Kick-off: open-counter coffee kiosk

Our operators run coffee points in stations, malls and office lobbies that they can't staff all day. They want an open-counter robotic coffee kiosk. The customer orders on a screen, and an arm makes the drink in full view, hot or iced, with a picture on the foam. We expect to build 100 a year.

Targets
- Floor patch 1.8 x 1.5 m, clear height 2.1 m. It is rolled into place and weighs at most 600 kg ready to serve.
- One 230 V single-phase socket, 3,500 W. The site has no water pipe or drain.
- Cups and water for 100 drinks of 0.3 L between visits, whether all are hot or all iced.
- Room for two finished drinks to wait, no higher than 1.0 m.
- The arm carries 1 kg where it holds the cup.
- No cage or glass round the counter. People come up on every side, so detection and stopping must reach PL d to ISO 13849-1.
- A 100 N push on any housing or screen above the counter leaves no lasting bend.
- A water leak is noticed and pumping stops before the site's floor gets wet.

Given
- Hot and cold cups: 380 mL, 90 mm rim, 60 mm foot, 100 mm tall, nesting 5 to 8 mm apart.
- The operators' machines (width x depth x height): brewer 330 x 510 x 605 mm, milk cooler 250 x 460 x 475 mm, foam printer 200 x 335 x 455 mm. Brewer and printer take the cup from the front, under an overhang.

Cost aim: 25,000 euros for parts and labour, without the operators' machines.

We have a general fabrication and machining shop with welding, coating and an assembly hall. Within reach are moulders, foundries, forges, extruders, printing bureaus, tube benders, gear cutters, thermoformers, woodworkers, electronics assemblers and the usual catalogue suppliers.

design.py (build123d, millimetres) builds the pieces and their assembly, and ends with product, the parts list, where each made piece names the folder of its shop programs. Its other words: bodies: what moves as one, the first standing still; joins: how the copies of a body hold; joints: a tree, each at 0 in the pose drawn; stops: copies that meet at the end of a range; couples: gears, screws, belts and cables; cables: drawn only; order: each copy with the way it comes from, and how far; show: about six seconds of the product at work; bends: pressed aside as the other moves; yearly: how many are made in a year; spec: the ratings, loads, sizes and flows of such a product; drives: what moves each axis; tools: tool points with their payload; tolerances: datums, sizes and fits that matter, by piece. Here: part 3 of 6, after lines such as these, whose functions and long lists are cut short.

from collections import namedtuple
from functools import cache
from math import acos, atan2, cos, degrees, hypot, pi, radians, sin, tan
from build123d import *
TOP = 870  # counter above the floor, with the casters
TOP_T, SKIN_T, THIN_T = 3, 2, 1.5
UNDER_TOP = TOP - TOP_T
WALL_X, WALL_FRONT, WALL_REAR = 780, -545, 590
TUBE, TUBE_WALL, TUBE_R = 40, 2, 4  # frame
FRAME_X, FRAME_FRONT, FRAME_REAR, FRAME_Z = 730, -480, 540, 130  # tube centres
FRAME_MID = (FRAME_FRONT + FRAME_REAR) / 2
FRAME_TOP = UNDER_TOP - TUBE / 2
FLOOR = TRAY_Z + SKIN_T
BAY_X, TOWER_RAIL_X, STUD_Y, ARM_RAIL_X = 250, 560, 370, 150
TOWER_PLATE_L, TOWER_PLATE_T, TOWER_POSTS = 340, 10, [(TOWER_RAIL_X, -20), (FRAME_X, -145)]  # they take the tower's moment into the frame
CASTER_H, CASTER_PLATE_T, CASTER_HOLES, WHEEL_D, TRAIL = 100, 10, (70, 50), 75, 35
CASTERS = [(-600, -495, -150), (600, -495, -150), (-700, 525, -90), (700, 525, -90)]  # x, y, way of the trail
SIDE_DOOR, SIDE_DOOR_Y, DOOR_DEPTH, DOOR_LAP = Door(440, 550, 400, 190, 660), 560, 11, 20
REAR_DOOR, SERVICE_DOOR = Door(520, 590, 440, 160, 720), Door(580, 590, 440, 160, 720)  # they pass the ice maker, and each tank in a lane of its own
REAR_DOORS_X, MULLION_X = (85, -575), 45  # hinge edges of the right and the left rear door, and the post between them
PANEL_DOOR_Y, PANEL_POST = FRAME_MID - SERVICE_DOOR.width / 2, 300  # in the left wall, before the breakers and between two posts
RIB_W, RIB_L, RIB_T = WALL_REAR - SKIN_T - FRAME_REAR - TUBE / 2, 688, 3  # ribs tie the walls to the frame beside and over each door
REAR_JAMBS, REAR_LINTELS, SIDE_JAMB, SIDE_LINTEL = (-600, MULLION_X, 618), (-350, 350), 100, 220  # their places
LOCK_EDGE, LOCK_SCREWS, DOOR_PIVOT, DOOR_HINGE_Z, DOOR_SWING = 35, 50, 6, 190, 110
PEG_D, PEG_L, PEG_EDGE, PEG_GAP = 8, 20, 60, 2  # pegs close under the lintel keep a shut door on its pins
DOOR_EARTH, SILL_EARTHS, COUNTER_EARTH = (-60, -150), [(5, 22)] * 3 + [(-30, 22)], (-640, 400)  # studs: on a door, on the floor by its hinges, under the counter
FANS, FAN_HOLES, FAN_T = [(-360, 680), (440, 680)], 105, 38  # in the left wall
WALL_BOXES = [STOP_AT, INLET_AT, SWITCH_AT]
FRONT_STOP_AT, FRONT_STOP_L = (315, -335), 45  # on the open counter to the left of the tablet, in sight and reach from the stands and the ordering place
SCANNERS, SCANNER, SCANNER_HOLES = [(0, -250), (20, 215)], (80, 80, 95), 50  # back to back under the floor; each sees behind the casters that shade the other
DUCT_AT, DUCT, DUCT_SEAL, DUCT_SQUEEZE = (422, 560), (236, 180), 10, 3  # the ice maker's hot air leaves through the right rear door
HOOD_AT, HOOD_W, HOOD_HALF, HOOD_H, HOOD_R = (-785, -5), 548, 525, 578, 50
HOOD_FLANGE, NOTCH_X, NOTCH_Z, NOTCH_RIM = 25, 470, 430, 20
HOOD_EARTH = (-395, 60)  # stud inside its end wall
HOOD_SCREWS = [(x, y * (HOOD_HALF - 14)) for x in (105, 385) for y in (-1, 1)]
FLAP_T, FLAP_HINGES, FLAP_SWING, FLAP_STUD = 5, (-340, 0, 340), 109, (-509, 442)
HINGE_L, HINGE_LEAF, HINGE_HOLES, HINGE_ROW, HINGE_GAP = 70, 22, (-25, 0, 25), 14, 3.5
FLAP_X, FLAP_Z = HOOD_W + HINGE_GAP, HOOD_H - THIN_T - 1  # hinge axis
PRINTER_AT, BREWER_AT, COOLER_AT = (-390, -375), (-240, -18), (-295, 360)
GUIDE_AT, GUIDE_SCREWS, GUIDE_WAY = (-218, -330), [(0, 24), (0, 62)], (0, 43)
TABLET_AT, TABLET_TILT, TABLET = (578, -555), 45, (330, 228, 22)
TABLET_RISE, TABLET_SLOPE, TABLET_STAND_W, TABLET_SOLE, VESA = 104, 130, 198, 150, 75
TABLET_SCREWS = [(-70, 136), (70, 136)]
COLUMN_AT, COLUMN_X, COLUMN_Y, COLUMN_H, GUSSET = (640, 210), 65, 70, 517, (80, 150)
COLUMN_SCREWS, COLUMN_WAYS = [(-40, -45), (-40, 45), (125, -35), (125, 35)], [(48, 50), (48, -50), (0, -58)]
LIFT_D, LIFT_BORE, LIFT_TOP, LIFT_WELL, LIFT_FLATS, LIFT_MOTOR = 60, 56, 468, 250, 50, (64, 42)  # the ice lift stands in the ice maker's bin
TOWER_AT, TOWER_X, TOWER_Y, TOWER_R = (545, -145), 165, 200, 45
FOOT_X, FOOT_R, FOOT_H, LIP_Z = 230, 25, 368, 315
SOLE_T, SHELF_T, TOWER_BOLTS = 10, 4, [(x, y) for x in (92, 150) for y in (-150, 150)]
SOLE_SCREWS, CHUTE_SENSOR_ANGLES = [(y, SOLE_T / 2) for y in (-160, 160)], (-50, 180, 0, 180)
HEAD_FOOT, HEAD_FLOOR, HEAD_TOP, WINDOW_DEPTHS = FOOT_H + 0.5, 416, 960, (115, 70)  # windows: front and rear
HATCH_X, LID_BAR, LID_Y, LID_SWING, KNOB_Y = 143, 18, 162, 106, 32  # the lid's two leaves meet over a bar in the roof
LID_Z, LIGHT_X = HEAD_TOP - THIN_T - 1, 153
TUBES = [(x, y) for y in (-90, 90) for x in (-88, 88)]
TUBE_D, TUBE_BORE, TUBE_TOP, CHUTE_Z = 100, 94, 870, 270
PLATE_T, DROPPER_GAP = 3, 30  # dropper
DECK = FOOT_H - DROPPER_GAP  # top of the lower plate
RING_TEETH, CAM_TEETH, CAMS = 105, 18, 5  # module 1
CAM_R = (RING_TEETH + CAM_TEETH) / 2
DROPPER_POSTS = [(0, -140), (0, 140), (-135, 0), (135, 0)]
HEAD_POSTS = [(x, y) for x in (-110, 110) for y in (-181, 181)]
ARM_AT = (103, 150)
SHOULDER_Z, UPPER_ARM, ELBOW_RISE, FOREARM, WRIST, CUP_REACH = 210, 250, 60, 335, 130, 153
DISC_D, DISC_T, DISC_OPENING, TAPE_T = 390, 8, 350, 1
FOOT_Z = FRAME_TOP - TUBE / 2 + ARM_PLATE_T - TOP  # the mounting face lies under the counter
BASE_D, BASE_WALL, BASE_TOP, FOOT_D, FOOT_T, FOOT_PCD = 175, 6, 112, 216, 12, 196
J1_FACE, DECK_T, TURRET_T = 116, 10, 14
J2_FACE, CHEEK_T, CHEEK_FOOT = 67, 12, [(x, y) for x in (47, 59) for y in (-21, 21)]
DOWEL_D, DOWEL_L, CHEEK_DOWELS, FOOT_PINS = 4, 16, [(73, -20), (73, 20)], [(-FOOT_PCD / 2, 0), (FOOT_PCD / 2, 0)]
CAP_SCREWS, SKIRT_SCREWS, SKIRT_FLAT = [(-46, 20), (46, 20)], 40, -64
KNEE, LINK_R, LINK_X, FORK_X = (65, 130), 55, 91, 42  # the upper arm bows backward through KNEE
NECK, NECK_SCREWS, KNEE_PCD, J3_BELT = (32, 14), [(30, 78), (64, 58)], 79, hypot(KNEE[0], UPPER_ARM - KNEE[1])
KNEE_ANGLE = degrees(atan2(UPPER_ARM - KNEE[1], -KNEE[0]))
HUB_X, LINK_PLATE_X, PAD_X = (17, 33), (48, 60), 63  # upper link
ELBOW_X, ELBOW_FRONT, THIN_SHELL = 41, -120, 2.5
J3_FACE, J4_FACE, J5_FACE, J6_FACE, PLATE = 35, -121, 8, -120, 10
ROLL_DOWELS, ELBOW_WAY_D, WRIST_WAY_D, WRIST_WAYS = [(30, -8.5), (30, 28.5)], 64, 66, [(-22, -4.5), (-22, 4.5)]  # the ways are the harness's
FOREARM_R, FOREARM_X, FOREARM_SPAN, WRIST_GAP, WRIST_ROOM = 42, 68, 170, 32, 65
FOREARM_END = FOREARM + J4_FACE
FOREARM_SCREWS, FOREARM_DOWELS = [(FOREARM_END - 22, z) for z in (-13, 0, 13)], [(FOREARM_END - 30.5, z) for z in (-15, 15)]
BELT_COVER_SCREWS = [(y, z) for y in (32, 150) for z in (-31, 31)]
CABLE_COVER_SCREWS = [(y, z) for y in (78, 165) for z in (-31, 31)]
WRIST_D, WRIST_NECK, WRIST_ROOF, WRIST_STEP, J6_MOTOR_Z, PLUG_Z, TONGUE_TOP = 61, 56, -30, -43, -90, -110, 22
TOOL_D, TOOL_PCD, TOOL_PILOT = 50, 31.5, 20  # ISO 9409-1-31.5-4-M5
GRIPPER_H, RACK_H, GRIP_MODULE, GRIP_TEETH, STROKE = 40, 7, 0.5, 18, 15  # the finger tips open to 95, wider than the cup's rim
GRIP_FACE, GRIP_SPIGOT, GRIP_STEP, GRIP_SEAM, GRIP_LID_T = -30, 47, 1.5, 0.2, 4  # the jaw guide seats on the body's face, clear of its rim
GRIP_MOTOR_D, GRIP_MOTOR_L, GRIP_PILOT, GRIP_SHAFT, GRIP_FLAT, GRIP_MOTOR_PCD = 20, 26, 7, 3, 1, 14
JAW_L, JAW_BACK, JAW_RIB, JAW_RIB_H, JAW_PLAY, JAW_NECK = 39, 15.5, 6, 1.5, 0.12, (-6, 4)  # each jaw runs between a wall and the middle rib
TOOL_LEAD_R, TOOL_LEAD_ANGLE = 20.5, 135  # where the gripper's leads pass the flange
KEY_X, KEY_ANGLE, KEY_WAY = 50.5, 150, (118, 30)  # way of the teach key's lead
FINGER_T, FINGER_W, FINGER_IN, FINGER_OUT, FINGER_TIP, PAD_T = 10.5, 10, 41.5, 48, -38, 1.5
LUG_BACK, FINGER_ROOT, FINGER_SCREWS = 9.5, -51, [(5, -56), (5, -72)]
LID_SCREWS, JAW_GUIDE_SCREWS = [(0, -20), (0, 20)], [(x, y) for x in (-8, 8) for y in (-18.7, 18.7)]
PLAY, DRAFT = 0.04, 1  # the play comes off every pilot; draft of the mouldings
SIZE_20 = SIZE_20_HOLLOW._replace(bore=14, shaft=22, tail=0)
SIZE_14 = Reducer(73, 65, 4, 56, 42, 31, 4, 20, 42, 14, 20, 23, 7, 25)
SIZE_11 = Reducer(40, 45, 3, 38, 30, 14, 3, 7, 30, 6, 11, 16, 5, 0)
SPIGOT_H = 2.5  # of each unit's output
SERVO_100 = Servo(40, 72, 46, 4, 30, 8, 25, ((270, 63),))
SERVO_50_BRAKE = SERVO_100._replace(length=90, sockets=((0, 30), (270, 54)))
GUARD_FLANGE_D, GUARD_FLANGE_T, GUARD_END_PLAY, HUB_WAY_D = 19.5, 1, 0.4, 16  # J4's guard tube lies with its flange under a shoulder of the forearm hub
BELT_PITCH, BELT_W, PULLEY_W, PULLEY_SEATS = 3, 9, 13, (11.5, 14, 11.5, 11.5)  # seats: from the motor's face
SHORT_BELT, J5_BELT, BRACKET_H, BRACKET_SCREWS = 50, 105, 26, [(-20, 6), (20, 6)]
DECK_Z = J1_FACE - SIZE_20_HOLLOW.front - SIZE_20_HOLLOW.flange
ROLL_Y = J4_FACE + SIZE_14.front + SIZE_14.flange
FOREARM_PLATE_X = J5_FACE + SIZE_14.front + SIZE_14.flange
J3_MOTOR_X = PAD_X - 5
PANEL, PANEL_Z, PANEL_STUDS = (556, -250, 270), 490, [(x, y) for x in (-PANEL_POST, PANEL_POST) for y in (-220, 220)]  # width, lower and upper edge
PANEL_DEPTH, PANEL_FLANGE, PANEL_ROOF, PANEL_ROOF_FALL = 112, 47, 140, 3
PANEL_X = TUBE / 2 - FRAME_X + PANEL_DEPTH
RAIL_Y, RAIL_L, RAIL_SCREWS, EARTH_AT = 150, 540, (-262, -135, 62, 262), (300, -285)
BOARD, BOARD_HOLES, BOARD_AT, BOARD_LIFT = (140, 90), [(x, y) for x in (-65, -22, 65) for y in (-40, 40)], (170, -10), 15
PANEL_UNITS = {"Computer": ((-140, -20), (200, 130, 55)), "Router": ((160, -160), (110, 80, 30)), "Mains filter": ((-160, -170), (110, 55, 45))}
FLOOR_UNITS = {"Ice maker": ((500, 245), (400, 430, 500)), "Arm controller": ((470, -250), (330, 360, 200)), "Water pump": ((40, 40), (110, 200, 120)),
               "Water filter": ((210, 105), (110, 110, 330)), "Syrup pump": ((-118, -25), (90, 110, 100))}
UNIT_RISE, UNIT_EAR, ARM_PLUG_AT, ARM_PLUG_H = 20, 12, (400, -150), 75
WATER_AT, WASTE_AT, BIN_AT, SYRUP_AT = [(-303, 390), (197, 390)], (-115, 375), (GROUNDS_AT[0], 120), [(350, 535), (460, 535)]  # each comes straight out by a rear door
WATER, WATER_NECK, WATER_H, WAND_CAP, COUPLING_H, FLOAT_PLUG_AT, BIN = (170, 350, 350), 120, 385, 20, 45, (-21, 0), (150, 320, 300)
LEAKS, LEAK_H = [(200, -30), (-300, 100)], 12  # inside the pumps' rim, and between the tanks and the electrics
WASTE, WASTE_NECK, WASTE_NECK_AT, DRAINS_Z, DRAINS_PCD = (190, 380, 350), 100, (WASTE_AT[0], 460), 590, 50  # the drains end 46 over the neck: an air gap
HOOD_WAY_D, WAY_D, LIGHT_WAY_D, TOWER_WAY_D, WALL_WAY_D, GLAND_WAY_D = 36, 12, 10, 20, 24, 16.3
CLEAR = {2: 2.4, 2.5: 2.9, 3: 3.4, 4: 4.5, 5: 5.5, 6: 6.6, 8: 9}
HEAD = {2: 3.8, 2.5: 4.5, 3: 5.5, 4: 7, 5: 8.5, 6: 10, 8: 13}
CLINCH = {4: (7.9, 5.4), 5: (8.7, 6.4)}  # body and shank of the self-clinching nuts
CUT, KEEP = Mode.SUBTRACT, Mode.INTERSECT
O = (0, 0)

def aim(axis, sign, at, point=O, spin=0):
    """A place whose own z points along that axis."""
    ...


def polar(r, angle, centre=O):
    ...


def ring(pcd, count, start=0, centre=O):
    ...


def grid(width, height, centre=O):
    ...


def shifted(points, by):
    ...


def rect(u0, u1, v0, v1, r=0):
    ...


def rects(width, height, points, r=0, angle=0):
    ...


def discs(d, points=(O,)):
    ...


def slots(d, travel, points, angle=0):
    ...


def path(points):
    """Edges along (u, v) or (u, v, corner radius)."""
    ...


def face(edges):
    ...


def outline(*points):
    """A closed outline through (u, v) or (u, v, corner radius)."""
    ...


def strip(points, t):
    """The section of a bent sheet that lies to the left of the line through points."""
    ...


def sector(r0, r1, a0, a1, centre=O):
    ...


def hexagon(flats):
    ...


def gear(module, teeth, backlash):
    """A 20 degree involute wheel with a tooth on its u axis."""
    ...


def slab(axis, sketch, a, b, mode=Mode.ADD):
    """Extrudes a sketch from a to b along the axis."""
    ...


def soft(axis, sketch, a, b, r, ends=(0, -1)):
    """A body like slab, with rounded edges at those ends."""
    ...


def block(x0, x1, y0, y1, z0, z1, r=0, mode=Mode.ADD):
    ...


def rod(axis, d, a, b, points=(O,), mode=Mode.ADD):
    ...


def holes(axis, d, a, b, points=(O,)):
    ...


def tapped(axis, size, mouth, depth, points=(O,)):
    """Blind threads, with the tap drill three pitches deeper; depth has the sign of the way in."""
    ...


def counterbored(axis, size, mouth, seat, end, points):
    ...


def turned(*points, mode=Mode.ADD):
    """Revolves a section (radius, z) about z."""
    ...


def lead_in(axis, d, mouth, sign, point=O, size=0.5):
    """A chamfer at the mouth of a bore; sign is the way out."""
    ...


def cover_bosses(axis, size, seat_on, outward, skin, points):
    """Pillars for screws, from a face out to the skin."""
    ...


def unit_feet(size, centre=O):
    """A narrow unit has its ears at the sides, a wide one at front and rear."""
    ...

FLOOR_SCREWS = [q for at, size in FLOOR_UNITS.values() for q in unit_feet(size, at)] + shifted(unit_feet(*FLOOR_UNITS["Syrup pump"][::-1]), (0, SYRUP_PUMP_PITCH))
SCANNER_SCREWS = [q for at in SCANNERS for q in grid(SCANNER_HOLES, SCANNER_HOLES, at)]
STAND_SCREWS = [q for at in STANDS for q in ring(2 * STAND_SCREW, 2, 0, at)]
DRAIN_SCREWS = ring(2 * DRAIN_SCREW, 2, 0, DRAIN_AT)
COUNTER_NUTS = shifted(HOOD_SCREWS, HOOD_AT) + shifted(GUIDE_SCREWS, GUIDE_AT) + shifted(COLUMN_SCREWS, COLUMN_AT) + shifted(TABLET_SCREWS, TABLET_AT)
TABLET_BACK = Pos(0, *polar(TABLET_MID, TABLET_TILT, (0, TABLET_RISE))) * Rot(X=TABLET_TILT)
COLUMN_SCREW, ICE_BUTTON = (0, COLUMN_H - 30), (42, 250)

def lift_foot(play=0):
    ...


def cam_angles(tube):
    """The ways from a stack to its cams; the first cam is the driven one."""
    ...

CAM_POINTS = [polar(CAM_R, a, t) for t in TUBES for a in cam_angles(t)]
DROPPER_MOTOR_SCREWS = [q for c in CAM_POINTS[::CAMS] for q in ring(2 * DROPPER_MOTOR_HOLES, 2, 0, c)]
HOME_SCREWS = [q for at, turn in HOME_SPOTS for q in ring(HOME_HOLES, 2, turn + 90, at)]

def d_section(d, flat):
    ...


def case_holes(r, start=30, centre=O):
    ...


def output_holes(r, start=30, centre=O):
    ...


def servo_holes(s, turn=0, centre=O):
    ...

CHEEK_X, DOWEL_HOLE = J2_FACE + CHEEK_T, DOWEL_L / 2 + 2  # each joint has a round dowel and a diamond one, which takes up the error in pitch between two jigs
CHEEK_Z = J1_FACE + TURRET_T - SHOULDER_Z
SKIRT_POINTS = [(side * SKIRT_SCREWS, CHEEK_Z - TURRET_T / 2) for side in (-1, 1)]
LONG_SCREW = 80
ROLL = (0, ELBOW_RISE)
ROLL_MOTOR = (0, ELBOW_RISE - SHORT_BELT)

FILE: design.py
def make_forearm_hub():
    """The forearm's pieces lie about the wrist's centre."""
    r, front = SIZE_14, FOREARM_END - 35
    with BuildPart() as p:
        rod("y", 56, front, FOREARM_END)
        slab("y", rect(0, FOREARM_PLATE_X, -19.5, 19.5, 2), front, FOREARM_END - 16)
        fillet([e for e in p.edges().filter_by(Axis.Y) if 15 < e.center().X < 25], 6.5)
        holes("y", HUB_WAY_D, front, FOREARM_END)
        holes("y", r.spigot, FOREARM_END - SPIGOT_H - GUARD_FLANGE_T - GUARD_END_PLAY, FOREARM_END)
        lead_in("y", r.spigot, FOREARM_END, 1)
        holes("y", 41, front, FOREARM_END - 9)
        lead_in("y", HUB_WAY_D, FOREARM_END - 9, -1)
        holes("y", CLEAR[4], front, FOREARM_END, output_holes(r))
        tapped("x", 5, FOREARM_PLATE_X, -11, FOREARM_SCREWS)
        holes("x", DOWEL_D, FOREARM_PLATE_X - DOWEL_HOLE, FOREARM_PLATE_X, FOREARM_DOWELS)
    return p.part


PITCH_MOTOR = (J5_BELT, 0)


def make_forearm_plate():
    span = (FOREARM_PLATE_X, FOREARM_PLATE_X + PLATE)
    with BuildPart() as p:
        slab("x", slots(76, FOREARM_SPAN, [(FOREARM_SPAN / 2, 0)]), *span)
        holes("x", SIZE_14.pilot, *span)
        lead_in("x", SIZE_14.pilot, span[0], -1)
        holes("x", CLEAR[4], *span, case_holes(SIZE_14, 0))
        slab("x", rects(88, 48, [(J5_BELT - 10, 0)], 6.5), span[1] - 4, span[1], CUT)
        slab("x", slots(SERVO_50_BRAKE.pilot + 0.2, 3, [PITCH_MOTOR]), *span, CUT)
        slab("x", slots(CLEAR[4], 3, servo_holes(SERVO_50_BRAKE, 0, PITCH_MOTOR)), *span, CUT)
        holes("x", CLEAR[5], *span, FOREARM_SCREWS)
        holes("x", DOWEL_D, *span, FOREARM_DOWELS)
        holes("x", 4, *span, CABLE_COVER_SCREWS)
        holes("x", 3, *span, BELT_COVER_SCREWS)
        holes("x", 6, *span, [KEY_WAY])
    return p.part


@cache
def forearm_skin(wall=0):
    with BuildPart() as p:
        add(soft("x", slots(2 * (FOREARM_R - wall), FOREARM_SPAN, [(FOREARM_SPAN / 2, 0)]), wall - FOREARM_X, FOREARM_X - wall, 13 - wall))
        rod("y", 2 * (FOREARM_R - 2 - wall), FOREARM_SPAN, FOREARM_END + wall)
    return p.part


def forearm_shell(x0, x1):
    with BuildPart() as p:
        add(forearm_skin())
        add(forearm_skin(THIN_SHELL), mode=CUT)
        block(x0, x1, -50, FOREARM, -50, 50, mode=KEEP)
    return p.part


def make_forearm_sleeve():
    with BuildPart() as p:
        add(forearm_shell(-WRIST_GAP, WRIST_GAP - 0.2))
        block(-50, 50, -50, WRIST_ROOM, -50, 50, mode=CUT)
        block(-WRIST_GAP, WRIST_GAP - 0.2, WRIST_ROOM, WRIST_ROOM + THIN_SHELL, -FOREARM_R, FOREARM_R)
        rod("x", 9, -WRIST_GAP, FOREARM_PLATE_X, CABLE_COVER_SCREWS)
        slab("x", rects(4, 8, [(y, z * 36 / 31) for y, z in CABLE_COVER_SCREWS]), -WRIST_GAP, WRIST_GAP - 0.2)
        holes("x", CLEAR[4], -50, 50, CABLE_COVER_SCREWS)
    return p.part


def make_belt_cover():
    seat = FOREARM_PLATE_X + PLATE
    with BuildPart() as p:
        add(forearm_shell(WRIST_GAP, 100))
        cover_bosses("x", 3, seat, 1, forearm_skin(1), BELT_COVER_SCREWS)
        counterbored("x", 3, 100, seat + 4, seat - 1, BELT_COVER_SCREWS)
        with Locations(Rot(X=KEY_ANGLE) * aim("y", 1, FOREARM_R, (KEY_X, 0))):
            Cylinder(2.25, 8, mode=CUT)
    return p.part


def make_cable_cover():
    with BuildPart() as inner_wall:
        block(-WRIST_GAP - THIN_SHELL, -WRIST_GAP, -50, WRIST_ROOM + THIN_SHELL, -50, 50)
        add(forearm_skin(1), mode=KEEP)
        holes("x", WRIST_WAY_D, -50, 0)
        fillet([e for e in inner_wall.edges().filter_by(GeomType.CIRCLE) if abs(e.radius - WRIST_WAY_D / 2) < 0.01], 1)
    with BuildPart() as p:
        add(forearm_shell(-100, -WRIST_GAP))
        add(inner_wall.part)
        cover_bosses("x", 4, -WRIST_GAP, -1, forearm_skin(1), CABLE_COVER_SCREWS)
        counterbored("x", 4, -100, FOREARM_PLATE_X + 7 - LONG_SCREW, 0, CABLE_COVER_SCREWS)
    return p.part


ADAPTER_D, ADAPTER_Z = 54, J6_FACE + SIZE_11.front + SIZE_11.flange
ADAPTER_SCREW_Z, ADAPTER_SCREWS = (J6_MOTOR_Z + ADAPTER_Z) / 2, (0, 90, 270)
TONGUE_X = J5_FACE - 12


def countersinks(radius, z, angles):
    for a in angles:
        with Locations(Rot(Z=a) * aim("x", 1, radius, (0, z))):
            Cone(1.7, 3.5, 1.8, align=(Align.CENTER, Align.CENTER, Align.MAX), mode=CUT)
            Cylinder(CLEAR[3] / 2, 10, mode=CUT)


def make_wrist_body():
    """A tube for the J6 motor, with a tongue that bolts to the J5 reducer."""
    r, neck, mouth, bore = WRIST_D / 2, WRIST_NECK / 2, J6_FACE + 1, 26.25
    with BuildPart() as p:
        turned((0, TONGUE_TOP), (neck, TONGUE_TOP), (neck, WRIST_STEP), (r, WRIST_STEP), (r, mouth + 1), (r - 1, mouth), (ADAPTER_D / 2 + 0.5, mouth), (ADAPTER_D / 2, mouth + 0.5),
               (ADAPTER_D / 2, J6_MOTOR_Z), (bore, J6_MOTOR_Z), (bore, WRIST_ROOF - 4), (0, WRIST_ROOF - 4))
        block(J5_FACE, 40, -40, 40, WRIST_ROOF, 40, mode=CUT)
        block(-40, TONGUE_X, -40, 40, WRIST_ROOF, 40, mode=CUT)
        holes("x", SIZE_14.spigot, TONGUE_X, J5_FACE)
        holes("x", CLEAR[4], TONGUE_X, J5_FACE, output_holes(SIZE_14, 0))
        tapped("z", 3, TONGUE_TOP, -6, [(2, 0)])
        holes("z", 7, WRIST_ROOF - 4, WRIST_ROOF, WRIST_WAYS)
        countersinks(r, ADAPTER_SCREW_Z, ADAPTER_SCREWS)
        holes("x", 8, -40, -20, [(0, PLUG_Z)])
    return p.part


def make_wrist_cover():
    half = WRIST_GAP - 0.7
    with BuildPart() as p:
        rod("x", 2 * FOREARM_R, -half, half)
        rod("z", WRIST_D, WRIST_STEP + 0.3, -10)
        holes("x", 2 * (FOREARM_R - THIN_SHELL), -half, half)
        holes("z", WRIST_NECK + 0.6, WRIST_STEP, 0)
        rod("z", 10, TONGUE_TOP, FOREARM_R - 1, [(2, 0)])
        counterbored("z", 3, FOREARM_R, TONGUE_TOP + 5, TONGUE_TOP, [(2, 0)])
    return p.part


def make_wrist_adapter():
    r, seat = (ADAPTER_D - PLAY) / 2, SIZE_11.pilot / 2
    with BuildPart() as p:
        turned((seat + 0.5, ADAPTER_Z), (r, ADAPTER_Z), (r, J6_MOTOR_Z - 0.5), (r - 0.5, J6_MOTOR_Z), (seat + 0.5, J6_MOTOR_Z), (seat, J6_MOTOR_Z - 0.5), (seat, ADAPTER_Z + 0.5))
        holes("z", CLEAR[3], ADAPTER_Z, J6_MOTOR_Z, case_holes(SIZE_11))
        holes("z", 4.5, ADAPTER_Z, J6_MOTOR_Z, [(-23, 0)])
        tapped("x", 3, ADAPTER_D / 2, -7.5, [(0, ADAPTER_SCREW_Z)])
        for side in (-1, 1):
            tapped("y", 3, side * ADAPTER_D / 2, -side * 7.5, [(0, ADAPTER_SCREW_Z)])
    return p.part


TOOL_PIN = polar(TOOL_PCD / 2, 45)


def make_tool_flange():
    """ISO 9409-1-31.5-4-M5; its face is at z = 0."""
    r, h, pilot = TOOL_D / 2, WRIST + J6_FACE, TOOL_PILOT / 2
    with BuildPart() as p:
        turned((pilot + 0.5, 0), (r - 0.5, 0), (r, 0.5), (r, h - 0.5), (r - 0.5, h), (SIZE_11.spigot / 2, h), (SIZE_11.spigot / 2, h - 3), (pilot, h - 3), (pilot, 0.5))
        holes("z", CLEAR[3], h - 3, h, output_holes(SIZE_11))
        holes("z", 5, 0, h, ring(TOOL_PCD, 4) + [TOOL_PIN, polar(TOOL_LEAD_R, TOOL_LEAD_ANGLE)])
    return p.part


def make_gripper_body():
    """It stays on the flange when the jaw guide comes off with motor, jaws and fingers."""
    r, pilot, seat, rim = TOOL_D / 2, (TOOL_PILOT - PLAY) / 2, GRIP_SPIGOT / 2, GRIP_FACE - GRIP_STEP + GRIP_SEAM
    room, ceiling = GRIP_MOTOR_D / 2 + 0.1, GRIP_FACE + GRIP_MOTOR_L + 1
    with BuildPart() as p:
        turned((0, 3), (pilot - 0.5, 3), (pilot, 2.5), (pilot, 0), (r - 0.5, 0), (r, -0.5), (r, rim + 0.3), (r - 0.3, rim), (seat + 0.3, rim), (seat, rim + 0.3), (seat, GRIP_FACE),
               (room, GRIP_FACE), (room, ceiling), (0, ceiling))
        counterbored("z", 5, GRIP_FACE, -12, 0, ring(TOOL_PCD, 4))
        holes("z", 5, -6, 0, [TOOL_PIN])
        tapped("z", 3, GRIP_FACE, 7.5, JAW_GUIDE_SCREWS)
        slab("z", slots(5, TOOL_LEAD_R, [polar(TOOL_LEAD_R / 2, TOOL_LEAD_ANGLE)], TOOL_LEAD_ANGLE), -6, 3, CUT)  # way of the leads to the motor's plug
    return p.part


JAW_ROOF = RACK_H - GRIPPER_H


def make_jaw_guide():
    """Two open channels, packed with food-grade grease; the lid is their fourth wall."""
    rim, rib, motor_screws = GRIP_FACE - GRIP_STEP, JAW_ROOF - JAW_RIB_H, ring(GRIP_MOTOR_PCD, 2)
    with BuildPart() as p:
        rod("z", TOOL_D, -GRIPPER_H, rim)
        rod("z", GRIP_SPIGOT - 0.2, rim, GRIP_FACE)
        block(-TOOL_D, TOOL_D, -JAW_BACK, JAW_BACK, -GRIPPER_H, rib, mode=CUT)
        for side in (-1, 1):
            block(-TOOL_D, TOOL_D, *sorted((side * JAW_RIB, side * JAW_BACK)), rib, JAW_ROOF, mode=CUT)
        holes("z", GRIP_PILOT, rib, GRIP_FACE)
        holes("z", CLEAR[2], rib, GRIP_FACE, motor_screws)
        with Locations(*[(*at, rib) for at in motor_screws]):
            Cone(2.35, CLEAR[2] / 2, 1.15, align=(Align.CENTER, Align.CENTER, Align.MIN), mode=CUT)
        holes("z", CLEAR[3], -GRIPPER_H, GRIP_FACE, JAW_GUIDE_SCREWS)
        holes("z", 3, -GRIPPER_H, GRIP_FACE, LID_SCREWS)
    return p.part


def make_gripper_lid():
    """The ends of its slots stop the jaws."""
    length, x, y = JAW_NECK[1] - JAW_NECK[0] + STROKE, (sum(JAW_NECK) + STROKE) / 2, (FINGER_T / 2 + LUG_BACK) / 2
    with BuildPart() as p:
        rod("z", TOOL_D, -GRIP_LID_T, 0)
        slab("z", rects(length, LUG_BACK - FINGER_T / 2 + 0.6, [(side * x, side * y) for side in (-1, 1)]), -GRIP_LID_T, 0, CUT)
        holes("z", CLEAR[3], -GRIP_LID_T, 0, LID_SCREWS + JAW_GUIDE_SCREWS)
    return p.part


PINION_H = RACK_H - JAW_RIB_H - 0.5


def make_grip_pinion():
    with BuildPart() as p:
        slab("z", gear(GRIP_MODULE, GRIP_TEETH, 0.05), 0, PINION_H)
        slab("z", d_section(GRIP_SHAFT + PLAY, GRIP_FLAT + PLAY / 2), 0, PINION_H, CUT)  # driven by the shaft's flat, retained by adhesive
    return p.part


PITCH_LINE, RACK_GAPS = GRIP_MODULE * GRIP_TEETH / 2, range(-11, 2)


def jaw_blank():
    low, foot, (left, right) = JAW_PLAY / 2 - GRIPPER_H, FINGER_SCREWS[1][1] - 4, JAW_NECK
    crank = FINGER_ROOT + FINGER_W - right + 0.5  # the lug steps across to its finger under the lid
    with BuildPart() as p:
        block(-JAW_L / 2, JAW_L / 2, PITCH_LINE - GRIP_MODULE, JAW_BACK - JAW_PLAY / 2, low, JAW_ROOF - JAW_PLAY / 2)
        block(-JAW_L, JAW_L, 0, JAW_RIB + JAW_PLAY / 2, JAW_ROOF - JAW_RIB_H - 0.2, JAW_ROOF, mode=CUT)
        slab("y", outline((left, low), (left, crank), (0.2, FINGER_ROOT + 0.3, 3), (0.2, foot, 1), (FINGER_W, foot, 1), (FINGER_W, FINGER_ROOT + 0.3), (right, crank - 0.7, 3), (right, low)),
             FINGER_T / 2, LUG_BACK)
        holes("y", 3.3, 0, JAW_BACK, [(left - 1.1, low - 1.1), (right + 1.1, low - 1.1)])  # reliefs for the cutter
        holes("y", CLEAR[3], 0, LUG_BACK, FINGER_SCREWS)
    return p.part


def make_jaw():
    """A rack with a lug for its finger; a gap between teeth lies at x = 0."""
    m, slope = GRIP_MODULE, tan(radians(20))
    half = pi * m / 4 + 0.025
    with BuildPart() as p:
        add(jaw_blank())
        for x in (k * pi * m for k in RACK_GAPS):
            slab("z", outline((x - half - m * slope, PITCH_LINE - m), (x + half + m * slope, PITCH_LINE - m), (x + half - 1.25 * m * slope, PITCH_LINE + 1.25 * m),
                              (x - half + 1.25 * m * slope, PITCH_LINE + 1.25 * m)), -GRIPPER_H, 0, CUT)
    return p.part


CUP_CENTRE, PAD_ARC, PAD_W = (0, -CUP_REACH), (FINGER_TIP + 3, 80), 10


def make_finger():
    flare = polar(FINGER_OUT, 45, CUP_CENTRE)
    on = lambda r, a: polar(r, a, CUP_CENTRE)
    crotch = degrees(acos(0.2 / FINGER_IN))
    with BuildPart() as p:
        slab("y", face([*path([on(FINGER_IN, crotch), (0.2, FINGER_ROOT), (FINGER_W, FINGER_ROOT), (FINGER_W, flare[1] + flare[0] - FINGER_W, 25), flare]),
                        Edge.make_three_point_arc(flare, on(FINGER_OUT, 0), on(FINGER_OUT, FINGER_TIP)),
                        Edge.make_three_point_arc(on(FINGER_OUT, FINGER_TIP), on((FINGER_IN + FINGER_OUT) / 2, FINGER_TIP - 3), on(FINGER_IN, FINGER_TIP)),
                        Edge.make_three_point_arc(on(FINGER_IN, FINGER_TIP), on(FINGER_IN, 0), on(FINGER_IN, crotch))]), -FINGER_T / 2, FINGER_T / 2)
        holes("y", 3, -FINGER_T, FINGER_T, FINGER_SCREWS)
    return p.part


def make_finger_pad():
    with BuildPart() as p:
        slab("y", sector(FINGER_IN - PAD_T, FINGER_IN, *PAD_ARC, CUP_CENTRE), -PAD_W / 2, PAD_W / 2)
    return p.part


def make_light_disc():
    with BuildPart() as p:
        rod("z", DISC_D, 0, DISC_T)
        holes("z", BASE_D + 2, 0, DISC_T)
    return p.part


def make_disc_tape():
    with BuildPart() as p:
        rod("z", DISC_D - 4, 0, TAPE_T)
        holes("z", DISC_OPENING + 12, 0, TAPE_T)
    return p.part


def make_light_ring():
    with BuildPart() as p:
        rod("z", 320, -8, 0)
        holes("z", 296, -8, 0)
    return p.part


# ================================================================ electrics and supplies
def unit_ears(size, centre=O):
    return grid(size[0] + 14, size[1] - 24, centre)

PANEL_EARS = [q for at, size in PANEL_UNITS.values() for q in unit_ears(size, at)]
PANEL_NUTS = PANEL_EARS + [(x, RAIL_Y) for x in RAIL_SCREWS]


def make_electrical_plate():
    """A pan that turns its back on the wet bay and opens to the locked door in the left wall. Leads and air enter from below; its roof sheds drips backward."""
    (width, low, high), lip, gap = PANEL, PANEL_DEPTH - SKIN_T, 2 * SKIN_T + 2
    x, edge = width / 2, width / 2 + PANEL_FLANGE
    with BuildPart() as p:
        slab("y", strip([(-edge, lip), (-x, lip, SKIN_T), (-x, 0, 2 * SKIN_T), (x, 0, 2 * SKIN_T), (x, lip, SKIN_T), (edge, lip)], SKIN_T), low, high - gap)
        slab("x", strip([(low, 0), (high, 0, 2 * SKIN_T), polar(PANEL_ROOF, 90 - PANEL_ROOF_FALL, (high, 0))], SKIN_T), gap - x, x - gap)
        holes("z", 11, lip, PANEL_DEPTH, PANEL_STUDS)
        holes("z", CLINCH[4][1], 0, SKIN_T, PANEL_NUTS)
        holes("z", CLEAR[3], 0, SKIN_T, shifted(BOARD_HOLES, BOARD_AT))
    return p.part


def clinch_nut(size):
    body, shank = CLINCH[size]
    with BuildPart() as p:
        rod("z", body, 0, 2)
        rod("z", shank, -0.9, 0)
        holes("z", size, -1, 2)
    return p.part


def panel_box(size):
    """A bought housing with a mounting ear at each end, screwed on from the front."""
    with BuildPart() as p:
        add(soft("z", rects(*size[:2], [O], 8), 0, size[2], 4, [-1]))
        slab("z", rects(size[0] + 28, size[1] - 10, [O], 3), 0, 2)
        holes("z", CLEAR[4], 0, 2, unit_ears(size))
    return p.part


def make_din_rail():
    """EN 60715, 35 x 7.5."""
    half = [(13.5, 0), (13.5, 6.5), (17.5, 6.5), (17.5, 7.5), (12.5, 7.5), (12.5, 1)]
    with BuildPart() as p:
        slab("x", outline(*half, *[(-y, z) for y, z in half[::-1]]), -RAIL_L / 2, RAIL_L / 2)
        holes("z", CLEAR[4], 0, 1, [(x, 0) for x in RAIL_SCREWS])
    return p.part


def rail_device(width, height, depth):
    """A housing whose foot clips round the rail's lips."""
    with BuildPart() as p:
        slab("x", outline((-height / 2, 3), (height / 2, 3), (height / 2, depth - 18), (22, depth - 18), (22, depth), (-22, depth), (-22, depth - 18), (-height / 2, depth - 18)), -width / 2, width / 2)
        slab("x", outline((-16, 0), (16, 0), (16, 6.5), (17.5, 6.5), (17.5, 7.5), (-17.5, 7.5), (-17.5, 6.5), (-16, 6.5)), -width, width, CUT)
    return p.part


def make_io_board():
    with BuildPart() as p:
        slab("z", rects(*BOARD, [O]), 0, 1.6)
        holes("z", 3.2, 0, 1.6, BOARD_HOLES)
    return p.part


def unit_box(size):
    """A bought housing on two runners that keep it off a wet floor; their ends are screwed down from above."""
    u, v = unit_feet(size)[-1]
    rows, span, angle = ([(0, -v), (0, v)], 2 * u, 0) if u > size[0] / 2 else ([(-u, 0), (u, 0)], 2 * v, 90)
    with BuildPart() as p:
        add(soft("z", rects(*size[:2], [O], 8), UNIT_RISE, size[2], 4, [-1]))
        slab("z", rects(span - 2 * UNIT_EAR - 10, 16, rows, 0, angle), 0, UNIT_RISE)
        slab("z", slots(20, span, rows, angle), 0, SKIN_T)
        holes("z", CLEAR[6], 0, SKIN_T, unit_feet(size))
    return p.part


ARM_SOCKET = (ARM_PLUG_AT[0] - FLOOR_UNITS["Arm controller"][0][0], ARM_PLUG_AT[1] - FLOOR_UNITS["Arm controller"][0][1])


def make_arm_controller():
    size = FLOOR_UNITS["Arm controller"][1]
    with BuildPart() as p:
        add(unit_box(size))
        rod("z", 40, size[2], size[2] + 15, [ARM_SOCKET])
    return p.part


def make_arm_plug():
    """It ends the whole harness, and passes the hole of the arm plate."""
    with BuildPart() as p:
        turned((20, 0), (24, 0), (24, 25), (21, 28), (21, 55), (16, ARM_PLUG_H), (0, ARM_PLUG_H), (0, 15), (20, 15))
    return p.part


def make_ice_maker():
    """Its condenser draws from the right side and blows out at the rear; the lift stands in a well of its bin."""
    at, size = FLOOR_UNITS["Ice maker"]
    well, foot = Pos(COLUMN_AT[0] - at[0], COLUMN_AT[1] - at[1]), size[2] - LIFT_WELL
    with BuildPart() as p:
        add(unit_box(size))
        slab("z", well * discs(LIFT_D + 0.6), foot + 14, size[2], CUT)
        slab("z", well * lift_foot(0.6), foot, foot + 14, CUT)
        slab("x", rects(300, 10, [(0, z) for z in range(60, 300, 24)]), size[0] / 2 - 6, size[0] / 2, CUT)
        slab("y", rects(DUCT[0] - 30, 14, [(DUCT_AT[0] - at[0], DUCT_AT[1] - FLOOR + 19 * k - 9.5) for k in range(-3, 5)]), size[1] / 2 - 6, size[1] / 2, CUT)
    return p.part


def make_water_pump():
    """It runs only while brewer or ice maker draws, and changes over when a container's float drops."""
    size = FLOOR_UNITS["Water pump"][1]
    with BuildPart() as p:
        add(unit_box((*size[:2], UNIT_RISE + 10)))
        rod("y", 84, -90, 30, [(0, 70)])
        block(-45, 45, 30, 90, UNIT_RISE + 10, size[2], 10)
        add(soft("z", discs(80, [(0, -40)]), 90, 230, 20, [-1]))  # accumulator
        rod("z", 30, size[2], size[2] + 35, [(-25, 46)])  # changeover valve
        block(-20, 20, 90, 100, 70, 110)  # pressure switch
    return p.part


def make_water_filter():
    size = FLOOR_UNITS["Water filter"][1]
    with BuildPart() as p:
        add(unit_box((*size[:2], UNIT_RISE + 10)))
        add(soft("z", discs(96), UNIT_RISE + 10, size[2], 15, [-1]))
    return p.part


def make_syrup_pump():
    size = FLOOR_UNITS["Syrup pump"][1]
    with BuildPart() as p:
        add(unit_box((*size[:2], size[2] - 25)))
        rod("z", 62, size[2] - 25, size[2])
    return p.part


def bottle(d, h, neck):
    with BuildPart() as p:
        turned((0, 0), (d / 2, 0, d / 12), (d / 2, h - d / 3 - 30, d / 8), (neck / 2, h - 30), (neck / 2, h), (0, h))
    return p.part


def make_water_container():
    (w, d, h), neck = WATER, [(0, WATER_NECK)]
    with BuildPart() as p:
        slab("x", rect(-90, 50, h - 20, h + 45, 15), -12, 12)  # handle
        slab("x", rect(-72, 32, h - 20, h + 28, 8), -12, 12, CUT)
        add(soft("z", rects(w, d, [O], 25), 0, h, 15, [-1]))
        rod("z", 55, h, WATER_H, neck)
        holes("z", 32, 5, WATER_H, neck)
    return p.part


WAND_H = WATER_H + WAND_CAP


def make_suction_wand():
    """Cap, pipe, and a float switch at its foot. Hose and lead come off the cap, so that it leaves the cabinet in its can."""
    with BuildPart() as p:
        turned((0, 12), (14, 12), (14, 50), (9, 55), (9, WATER_H), (32, WATER_H), (32, WAND_H, 4), (6, WAND_H), (6, WAND_H + 20), (0, WAND_H + 20))
        rod("z", 8, WAND_H, WAND_H + 8, [FLOAT_PLUG_AT])
    return p.part


def make_hose_coupling():
    with BuildPart() as p:
        turned((5.98, 0), (11, 0), (11, 26), (5, 30), (5, COUPLING_H), (0, COUPLING_H), (0, 21), (5.98, 21))
        block(10, 14, -6, 6, 4, 16, 1)  # thumb latch
    return p.part


def make_float_plug():
    with BuildPart() as p:
        turned((4, 0), (5.5, 0), (5.5, 22), (3, 30), (0, 30), (0, 9), (4, 9))
    return p.part


def make_waste_tank():
    (w, d, h), neck = WASTE, [(0, WASTE_NECK_AT[1] - WASTE_AT[1])]
    with BuildPart() as p:
        slab("x", rect(-110, 30, h - 20, h + 45, 15), -12, 12)  # handle
        slab("x", rect(-92, 12, h - 20, h + 28, 8), -12, 12, CUT)
        add(soft("z", rects(w, d, [O], 25), 0, h, 15, [-1]))
        rod("z", WASTE_NECK + 5, h, h + 28, neck)
        add(soft("z", rects(w - 5, d - 5, [O], 22.5), 2.5, h - 2.5, 12.5, [-1]), mode=CUT)
        holes("z", WASTE_NECK, h - 5, h + 28, neck)
    return p.part


def make_leak_sensor():
    with BuildPart() as p:
        add(soft("z", rects(40, 30, [O], 5), 0, LEAK_H, 2, [-1]))
    return p.part


def open_bin(w, d, h):
    with BuildPart() as p:
        slab("z", rects(w, d, [O], 25), 0, h)
        slab("z", rects(w - 6, d - 6, [O], 22), 3, h, CUT)
    return p.part


def make_fan():
    with BuildPart() as p:
        slab("z", rects(120, 120, [O], 6), 0, FAN_T)
        holes("z", 114, 0, FAN_T)
        rod("z", 44, 0, FAN_T)
        for a in range(0, 180, 45):
            slab("z", rects(116, 4, [O], 0, a), FAN_T - 5, FAN_T)
        holes("z", 4, 0, 12, grid(FAN_HOLES, FAN_HOLES))
    return p.part


def wall_box(depth):
    with BuildPart() as p:
        add(soft("z", rects(66, 66, [O], 8), 0, depth, 4, [-1]))
        holes("z", 4, 0, 10, ring(48, 2))
        holes("z", 20, 0, 15)
    return p.part


def make_stop_button():
    with BuildPart() as p:
        turned((0, 0), (12, 0), (12, 10), (20, 10), (20, 22, 6), (0, 22))
    return p.part


def make_front_stop():
    """A collar on the counter, and a threaded body with the contacts under it."""
    with BuildPart() as p:
        turned((0, -FRONT_STOP_L), (11, -FRONT_STOP_L), (11, 0), (22, 0), (22, 3), (15, 12), (0, 12))
    return p.part


def make_switch_handle():
    with BuildPart() as p:
        rod("z", 46, 0, 6)
        add(soft("z", slots(12, 36, [O], 90), 6, 24, 3, [-1]))
        holes("x", 8, -6, 6, [(10, 14)])  # for a padlock
    return p.part


def make_safety_scanner():
    """It hangs under the floor tray; its beam sweeps 17 below the skirt."""
    with BuildPart() as p:
        slab("z", rects(*SCANNER[:2], [O], 8), -50, 0)
        turned((0, -50), (37, -50), (30, 10 - SCANNER[2]), (33, 10 - SCANNER[2]), (33, -SCANNER[2], 3), (0, -SCANNER[2]))
        holes("z", 5, -10, 0, grid(SCANNER_HOLES, SCANNER_HOLES))
    return p.part


def gland(lead):
    with BuildPart() as p:
        rod("z", 16, -11, 0)
        slab("z", hexagon(20), 0, 4)
        add(soft("z", discs(19), 4, 24, 4, [-1]))
        holes("z", lead + 0.1, -11, 24)
    return p.part


def thin_nut(size, flats, height):
    with BuildPart() as p:
        slab("z", hexagon(flats), 0, height)
        holes("z", size, 0, height)
    return p.part


def make_spacer_sleeve():
    """Stands in the rail round a counter stud, so that the nut doesn't crush the tube."""
    with BuildPart() as p:
        rod("z", 13, TUBE_WALL - TUBE, -1)
        holes("z", 8.4, -TUBE, 0)
    return p.part


def make_hood_grommet():
    r = HOOD_WAY_D / 2
    with BuildPart() as p:
        turned((r - 2, -TOP_T - 2), (r + 3, -TOP_T - 2, 1), (r + 3, -TOP_T), (r, -TOP_T), (r, 0), (r + 3, 0), (r + 3, 2, 1), (r - 2, 2))
    return p.part


def bush(hole, sheet):
    """Pushed in from behind, it ends flush with the sheet's face at z = 0."""
    r = hole / 2 + 0.02
    with BuildPart() as p:
        turned((r - 2, -sheet - 2), (r + 2, -sheet - 2, 1), (r + 2, -sheet), (r, -sheet), (r, 0), (r - 2, 0))
    return p.part


def stud(length, flange=9):
    with BuildPart() as p:
        rod("z", flange, 0, 1)
        rod("z", 8, 0, length)
    return p.part


def make_diamond_pin():
    """Its head is relieved along x, toward the pilot or the round pin, and only keeps the gripper or the arm's foot from turning."""
    r = (5 - PLAY / 2) / 2
    with BuildPart() as p:
        turned((0, -5), (2, -5), (r, -4.5), (r, 4.5), (2, 5), (0, 5))
        for side in (-1, 1):
            slab("z", outline((side * 0.6, -2.6), (side * 2, 0), (side * 0.6, 2.6), (side * 3, 2.6), (side * 3, -2.6)), 0, 5, CUT)
    return p.part


def dowel(d):
    with BuildPart() as p:
        turned((0, 0), (0.4 * d, 0), (d / 2, 0.1 * d), (d / 2, DOWEL_L - 0.1 * d), (0.4 * d, DOWEL_L), (0, DOWEL_L))
    return p.part


def make_diamond_dowel():
    """The half below z = 0 is bonded in. The other is relieved along x, toward the round dowel, and bears on two lands 1 wide."""
    r, half = (DOWEL_D - PLAY / 2) / 2, DOWEL_L / 2
    with BuildPart() as p:
        turned((0, -half), (r - 0.4, -half), (r, 0.4 - half), (r, half - 0.4), (r - 0.4, half), (0, half))
        for side in (-1, 1):
            slab("z", outline((side * 0.4, -2.1), (side * 1.6, 0), (side * 0.4, 2.1), (side * 3, 2.1), (side * 3, -2.1)), 0, half, CUT)
    return p.part


def make_nut():
    with BuildPart() as p:
        slab("z", hexagon(13), 0, 6.8)
        holes("z", 8, 0, 6.8)
    return p.part


def make_lock_nut():
    with BuildPart() as p:
        add(make_nut())
        turned((4, 6.8), (6.1, 6.8), (6.1, 9.2, 1.5), (4, 9.2))
    return p.part


@cache
def screw(kind, size, length):
    """The face that bears on the work is at z = 0, the shank points down."""
    r, tip = size / 2, 0.12 * size
    head, top, key = {"Cap": ([(r, 0), (HEAD[size] / 2, 0), (HEAD[size] / 2, 0.9 * size), (0.45 * HEAD[size], size)], size, 0.8 * size),
                      "Button": ([(r, 0), (0.95 * size, 0), (0.95 * size, 0.08 * size), (0.72 * size, 0.38 * size), (0.39 * size, 0.55 * size)], 0.55 * size, 0.6 * size),
                      "Flange": ([(r, 0), (1.175 * size, 0), (1.175 * size, 0.2 * size), (0.86 * size, 0.2 * size), (0.68 * size, 0.4 * size), (0.39 * size, 0.55 * size)], 0.55 * size, 0.6 * size),
                      "Countersunk": ([(r, -0.62 * size), (1.12 * size, 0)], 0, 0.65 * size), "Set": ([(r, 0)], 0, 0.5 * size)}[kind]
    with BuildPart() as p:
        turned((0, -length), (r - tip, -length), (r, tip - length), *head, (0, top))
        slab("z", hexagon(key), top - 0.45 * size, top, CUT)
    return p.part


# ================================================================ places
ORIGIN = Location()
COUNTER = Pos(0, 0, TOP)
HOOD, TOWER, COLUMN = Pos(*HOOD_AT, TOP), Pos(*TOWER_AT, TOP), Pos(*COLUMN_AT, TOP)
PRINTER, BREWER, COOLER, GUIDE = Pos(*PRINTER_AT, TOP), Pos(*BREWER_AT, TOP), Pos(*COOLER_AT, TOP), Pos(*GUIDE_AT, TOP)
TABLET_STAND = Pos(*TABLET_AT, TOP)
POST_FACE, PANEL_FACE = aim("x", 1, TUBE / 2 - FRAME_X, (FRAME_MID, PANEL_Z)), aim("x", -1, PANEL_X, (FRAME_MID, PANEL_Z), 180)
DOORS = [Pos(WALL_X, SIDE_DOOR_Y, SIDE_DOOR.middle) * Rot(Z=90), *[Pos(x, WALL_REAR, REAR_DOOR.middle) * Rot(Z=180) for x in REAR_DOORS_X],
         Pos(-WALL_X, PANEL_DOOR_Y, SERVICE_DOOR.middle) * Rot(Z=-90)]
DOOR_SIZES = [SIDE_DOOR, REAR_DOOR, SERVICE_DOOR, SERVICE_DOOR]
RIB_X, RIB_Y = WALL_X - SKIN_T - RIB_W / 2, WALL_REAR - SKIN_T - RIB_W / 2
JAMBS = [*[Pos(x, RIB_Y) for x in REAR_JAMBS], *[Pos(-RIB_X, FRAME_MID + y) * Rot(Z=90) for y in (-PANEL_POST, PANEL_POST)], Pos(RIB_X, SIDE_JAMB) * Rot(Z=90)]
LINTELS = [*[Pos(x, RIB_Y) for x in REAR_LINTELS], Pos(-RIB_X, FRAME_MID) * Rot(Z=90), Pos(RIB_X, SIDE_LINTEL) * Rot(Z=90)]
WALL_RIBS = [place * Pos(Z=FLOOR + RIB_L / 2) * Rot(Y=90) for place in JAMBS] + [place * Pos(Z=FLOOR + RIB_L + RIB_T / 2) for place in LINTELS]
WANDS = [Pos(x, y + WATER_NECK, FLOOR) for x, y in WATER_AT]
EARTH_STUDS = [POST_FACE * Pos(*EARTH_AT), aim("z", -1, UNDER_TOP, COUNTER_EARTH), *[door * aim("y", 1, THIN_T - DOOR_DEPTH, DOOR_EARTH) for door in DOORS],
               *[door * Pos(*at, FLOOR - size.middle) for door, size, at in zip(DOORS, DOOR_SIZES, SILL_EARTHS)], HOOD * aim("x", 1, THIN_T, HOOD_EARTH)]
DOOR_PEGS = [door * aim("y", 1, THIN_T - DOOR_DEPTH, (x, size.lintel - size.middle - PEG_GAP - PEG_D / 2)) for door, size in zip(DOORS, DOOR_SIZES) for x in (-PEG_EDGE, PEG_EDGE - size.width)]
DOOR_HINGES = [door * Pos(DOOR_PIVOT, -DOOR_PIVOT, side * DOOR_HINGE_Z) for door in DOORS for side in (-1, 1)]
LOCKS = [door * aim("y", -1, -DOOR_DEPTH, (LOCK_EDGE - size.width, 0), 180) for door, size in zip(DOORS, DOOR_SIZES)]
CAM_SEAT = -DOOR_DEPTH - SKIN_T - 0.3
SWIVELS = [Pos(x, y, CASTER_H) * Rot(Z=way) for x, y, way in CASTERS]
WHEELS = [swivel * Pos(TRAIL, 0, WHEEL_D / 2 - CASTER_H) for swivel in SWIVELS]
POSTS = [(x, y) for y, middle in ((FRAME_FRONT, 0), (FRAME_REAR, MULLION_X)) for x in (-FRAME_X, middle, FRAME_X)] + [(-FRAME_X, FRAME_MID + y) for y in (-PANEL_POST, PANEL_POST)] + TOWER_POSTS
CROSS_RAILS = [(x, FRAME_Z) for x in (-FRAME_X, -BAY_X, BAY_X, FRAME_X)] + [(x, FRAME_TOP) for x in (-FRAME_X, -BAY_X, FRAME_X, TOWER_RAIL_X)] + [(TOWER_RAIL_X, FRAME_Z)]
TOP_STUDS = grid(2 * FRAME_X, 2 * STUD_Y, (0, FRAME_MID))
LIDS = [TOWER, TOWER * Rot(Z=180)]
LID_HINGES = [lid * aim("x", 1, 0, (LID_Y, LID_Z)) for lid in LIDS]
FLAP_HINGE = [HOOD * aim("y", 1, y, (FLAP_X, FLAP_Z)) for y in FLAP_HINGES]
FLAP_STOP = HOOD * aim("y", 1, THIN_T - HOOD_HALF, (FLAP_X - 11, NOTCH_Z + 45))
CAM_PLACES = [TOWER * Pos(*polar(CAM_R, a, t), DECK) * Rot(Z=a + 180) for t in TUBES for a in cam_angles(t)]
RINGS = [TOWER * Pos(*t, DECK) * Rot(Z=0 if t[0] > 0 else 180) for t in TUBES]
DROPPER_MOTORS = [TOWER * aim("z", -1, FOOT_H + PLATE_T, c) for c in CAM_POINTS[::CAMS]]
DROPPER_SHAFTS = [cam * aim("z", -1, DROPPER_GAP + PLATE_T) for cam in CAM_PLACES[::CAMS]]
CHUTE_SENSORS = [TOWER * Pos(*at, CHUTE_Z + 2) * Rot(Z=angle) for at, angle in zip(TUBES, CHUTE_SENSOR_ANGLES)]
RAIL = PANEL_FACE * Pos(0, RAIL_Y, SKIN_T)
IO_BOARD = PANEL_FACE * Pos(*BOARD_AT, SKIN_T + BOARD_LIFT)

ARM = Pos(*ARM_AT, TOP)
SHOULDER = ARM * Pos(0, 0, SHOULDER_Z)
ELBOW_AXIS = SHOULDER * Pos(0, 0, UPPER_ARM)
WRIST_CENTRE = ELBOW_AXIS * Pos(0, -FOREARM, ELBOW_RISE)
TOOL = WRIST_CENTRE * Pos(0, 0, -WRIST)
J1, J2, J3 = ARM * aim("z", 1, J1_FACE), SHOULDER * aim("x", 1, J2_FACE), ELBOW_AXIS * aim("x", -1, J3_FACE)
J4, J5, J6 = ELBOW_AXIS * aim("y", -1, J4_FACE, ROLL), WRIST_CENTRE * aim("x", -1, J5_FACE, O, 30), WRIST_CENTRE * aim("z", -1, J6_FACE)
M1, M2 = ARM * aim("z", 1, DECK_Z - DECK_T - BRACKET_H, (0, SHORT_BELT)), SHOULDER * aim("x", 1, HUB_X[0])
M3, M4 = SHOULDER * aim("x", 1, J3_MOTOR_X, KNEE, KNEE_ANGLE), ELBOW_AXIS * aim("y", -1, ROLL_Y + PLATE + BRACKET_H, ROLL_MOTOR, 180)
M5, M6 = WRIST_CENTRE * aim("x", 1, FOREARM_PLATE_X, PITCH_MOTOR), WRIST_CENTRE * aim("z", -1, J6_MOTOR_Z)
ARM_COVERS = [SHOULDER * aim("x", side, side * FORK_X, KNEE, side * KNEE_ANGLE) for side in (1, -1)]
SMALL_PULLEYS = [motor * Pos(0, 0, seat) for motor, seat in zip((M1, M3, M4, M5), PULLEY_SEATS)]
BELTS = [place * Rot(Z=way) for place, way in zip(SMALL_PULLEYS, (-90, 0, -90, 180))]
LARGE_PULLEYS = [place * Pos(span, 0, 0) for place, span in zip(BELTS, (SHORT_BELT, J3_BELT, SHORT_BELT, J5_BELT))]
INPUT_SHAFTS = [Plane(unit.position, Plane(place).x_dir, Plane(unit).z_dir).location for unit, place in zip((J1, J3, J4, J5), LARGE_PULLEYS)]  # each flat lies under its set screw
GRIP_MOTOR = TOOL * aim("z", -1, GRIP_FACE)
JAWS = [TOOL, TOOL * Rot(Z=180)]
RAIL_DEVICES = {"Residual-current breaker": (-238, 36, 82, 72), "Contactor-1": (-107, 45, 82, 86), "Contactor-2": (-61, 45, 82, 86), "Safety relay": (-25, 23, 99, 110),
                "Power supply": (25, 63, 125, 112), "Terminal block": (112, 90, 56, 48), "Signal module": (220, 72, 82, 72)}  # place, width, height, depth
BREAKERS = [-206 + 18.5 * k for k in range(4)]
DOWELS, DIAMOND_DOWELS = [[SHOULDER * aim("z", 1, CHEEK_Z, CHEEK_DOWELS[k], 90), ELBOW_AXIS * aim("y", -1, ROLL_Y + PLATE, ROLL_DOWELS[k], 90),
                           WRIST_CENTRE * aim("x", 1, FOREARM_PLATE_X, FOREARM_DOWELS[k], 90)] for k in (0, 1)]


def seats(frame, axis, sign, at, points):
    return [frame * aim(axis, sign, at, point) for point in points]


def on_rail(device):
    return RAIL * Pos(RAIL_DEVICES[device][0], 0)


def set_screw(place, radius):
    return [place * aim("x", 1, radius + 5, (0, PULLEY_W / 2))]


WELD_NUTS = seats(ORIGIN, "z", -1, UNDER_TOP, COUNTER_NUTS) + seats(COLUMN, "x", -1, COLUMN_X - THIN_T - SKIN_T, [COLUMN_SCREW])
HINGE_LINE = [h + k for h in FLAP_HINGES for k in HINGE_HOLES]
# Fastening: (kind, thread, length, places). Every screw is locked by a nylon patch, DIN 267-28; liquid thread lock would crack acrylic, PC and ABS.
FASTENINGS = {
    "casters": ("Cap", 8, 12, seats(ORIGIN, "z", -1, CASTER_H - 4, [q for x, y, _ in CASTERS for q in grid(*CASTER_HOLES, (x, y))])),
    "locks": ("Button", 4, 8, [q for lock in LOCKS for q in seats(lock, "z", -1, -THIN_T, ring(2 * LOCK_SCREWS, 2, 90))]),
    "lock cams": ("Flange", 4, 8, [lock * aim("z", -1, CAM_SEAT - PLATE_T) for lock in LOCKS]),  # the flange spans the cam's square hole
    "fans": ("Button", 4, 8, seats(ORIGIN, "x", -1, -WALL_X, [q for at in FANS for q in grid(FAN_HOLES, FAN_HOLES, at)])),
    "wall boxes": ("Button", 4, 8, seats(ORIGIN, "y", -1, WALL_REAR - SKIN_T, [q for at in WALL_BOXES for q in ring(48, 2, 0, at)])),
    "scanner": ("Cap", 5, 10, seats(ORIGIN, "z", 1, FLOOR, SCANNER_SCREWS)),  # these and the floor units' screws are set in silicone, to keep the tray tight
    "rail": ("Button", 4, 6, seats(RAIL, "z", 1, 1, [(x, 0) for x in RAIL_SCREWS])),
    "panel units": ("Button", 4, 8, seats(PANEL_FACE, "z", 1, SKIN_T + 2, PANEL_EARS)),
    "board spacers": ("Cap", 3, 8, seats(PANEL_FACE, "z", -1, 0, shifted(BOARD_HOLES, BOARD_AT))),
    "board": ("Cap", 3, 8, seats(IO_BOARD, "z", 1, 1.6, BOARD_HOLES)),
    "floor units": ("Cap", 5, 10, seats(ORIGIN, "z", 1, FLOOR + SKIN_T, FLOOR_SCREWS)),
    "stands": ("Cap", 5, 10, seats(ORIGIN, "z", -1, UNDER_TOP, STAND_SCREWS)),
    "drain cup": ("Cap", 5, 16, seats(ORIGIN, "z", -1, UNDER_TOP, DRAIN_SCREWS)),
    "guide": ("Cap", 5, 40, seats(GUIDE, "z", 1, 32, GUIDE_SCREWS)),
    "hood": ("Cap", 5, 10, seats(HOOD, "z", 1, THIN_T, HOOD_SCREWS)),
    "flap": ("Button", 4, 10, seats(HOOD, "x", 1, FLAP_X + 1 + FLAP_T, [(y, FLAP_Z - HINGE_ROW) for y in HINGE_LINE])),
    "flap hinges": ("Button", 4, 6, seats(HOOD, "z", 1, HOOD_H, [(FLAP_X - HINGE_ROW, y) for y in HINGE_LINE])),
    "flap stud": ("Cap", 4, 10, seats(HOOD, "x", -1, FLAP_X + 1, [FLAP_STUD])),
    "tablet": ("Cap", 4, 10, seats(TABLET_STAND * TABLET_BACK, "z", -1, -TOP_T, grid(VESA, VESA))),
    "tablet stand": ("Cap", 5, 10, seats(TABLET_STAND, "z", 1, TOP_T, TABLET_SCREWS)),
    "column": ("Cap", 5, 10, seats(COLUMN, "z", 1, TOP_T, COLUMN_SCREWS)),
    "column cap": ("Cap", 5, 10, seats(COLUMN, "x", 1, COLUMN_X, [COLUMN_SCREW])),
    "tower": ("Cap", 8, 25, seats(TOWER, "z", -1, -TOP_T - TOWER_PLATE_T, TOWER_BOLTS)),
    "tower sole": ("Button", 4, 8, seats(TOWER, "x", 1, FOOT_X, SOLE_SCREWS)),
    "dropper base": ("Cap", 4, 10, seats(TOWER, "z", -1, DECK - PLATE_T, DROPPER_POSTS)),
    "home sensors": ("Cap", 3, 8, seats(TOWER, "z", -1, DECK - PLATE_T, HOME_SCREWS)),
    "dropper top": ("Cap", 4, 10, seats(TOWER, "z", 1, FOOT_H + PLATE_T, DROPPER_POSTS)),
    "dropper motors": ("Cap", 2.5, 6, seats(TOWER, "z", -1, FOOT_H, DROPPER_MOTOR_SCREWS)),
    "head": ("Button", 4, 8, seats(TOWER, "z", 1, HEAD_FLOOR + THIN_T, HEAD_POSTS)),
    **{f"{side} lid": ("Button", 4, 6, seats(lid, "z", 1, HEAD_TOP, [(x, LID_Y - HINGE_ROW) for x in HINGE_HOLES])) for side, lid in zip(("rear", "front"), LIDS)},
    "lid hinge": ("Button", 4, 6, [q for lid in LIDS for q in seats(lid, "z", 1, HEAD_TOP, [(x, LID_Y + HINGE_ROW) for x in HINGE_HOLES])]),
    **{f"{side} knob": ("Button", 4, 8, seats(lid, "z", -1, HEAD_TOP - THIN_T, [(0, KNOB_Y)])) for side, lid in zip(("rear", "front"), LIDS)},
    "arm foot": ("Cap", 8, 25, seats(ARM, "z", 1, FOOT_Z + FOOT_T, ring(FOOT_PCD, 4, 45))),
    "J1 case": ("Cap", 5, 16, seats(J1, "z", 1, -SIZE_20.front, case_holes(SIZE_20))),
    "J1 motor": ("Cap", 4, 10, seats(M1, "z", 1, 5, servo_holes(SERVO_100))),
    "J1 bracket": ("Cap", 4, 16, seats(M1, "z", 1, BRACKET_H + DECK_T, BRACKET_SCREWS)),
    "J1 output": ("Cap", 5, 16, seats(J1, "z", 1, TURRET_T - 6, output_holes(SIZE_20))),
    "turret cheek": ("Cap", 6, 25, seats(SHOULDER, "z", 1, CHEEK_Z + 12, CHEEK_FOOT)),
    "right cap": ("Cap", 4, 12, seats(SHOULDER, "x", 1, CHEEK_X + 3, CAP_SCREWS)),
    "left cap": ("Cap", 4, 10, seats(SHOULDER, "x", -1, SKIRT_FLAT - 3, SKIRT_POINTS)),
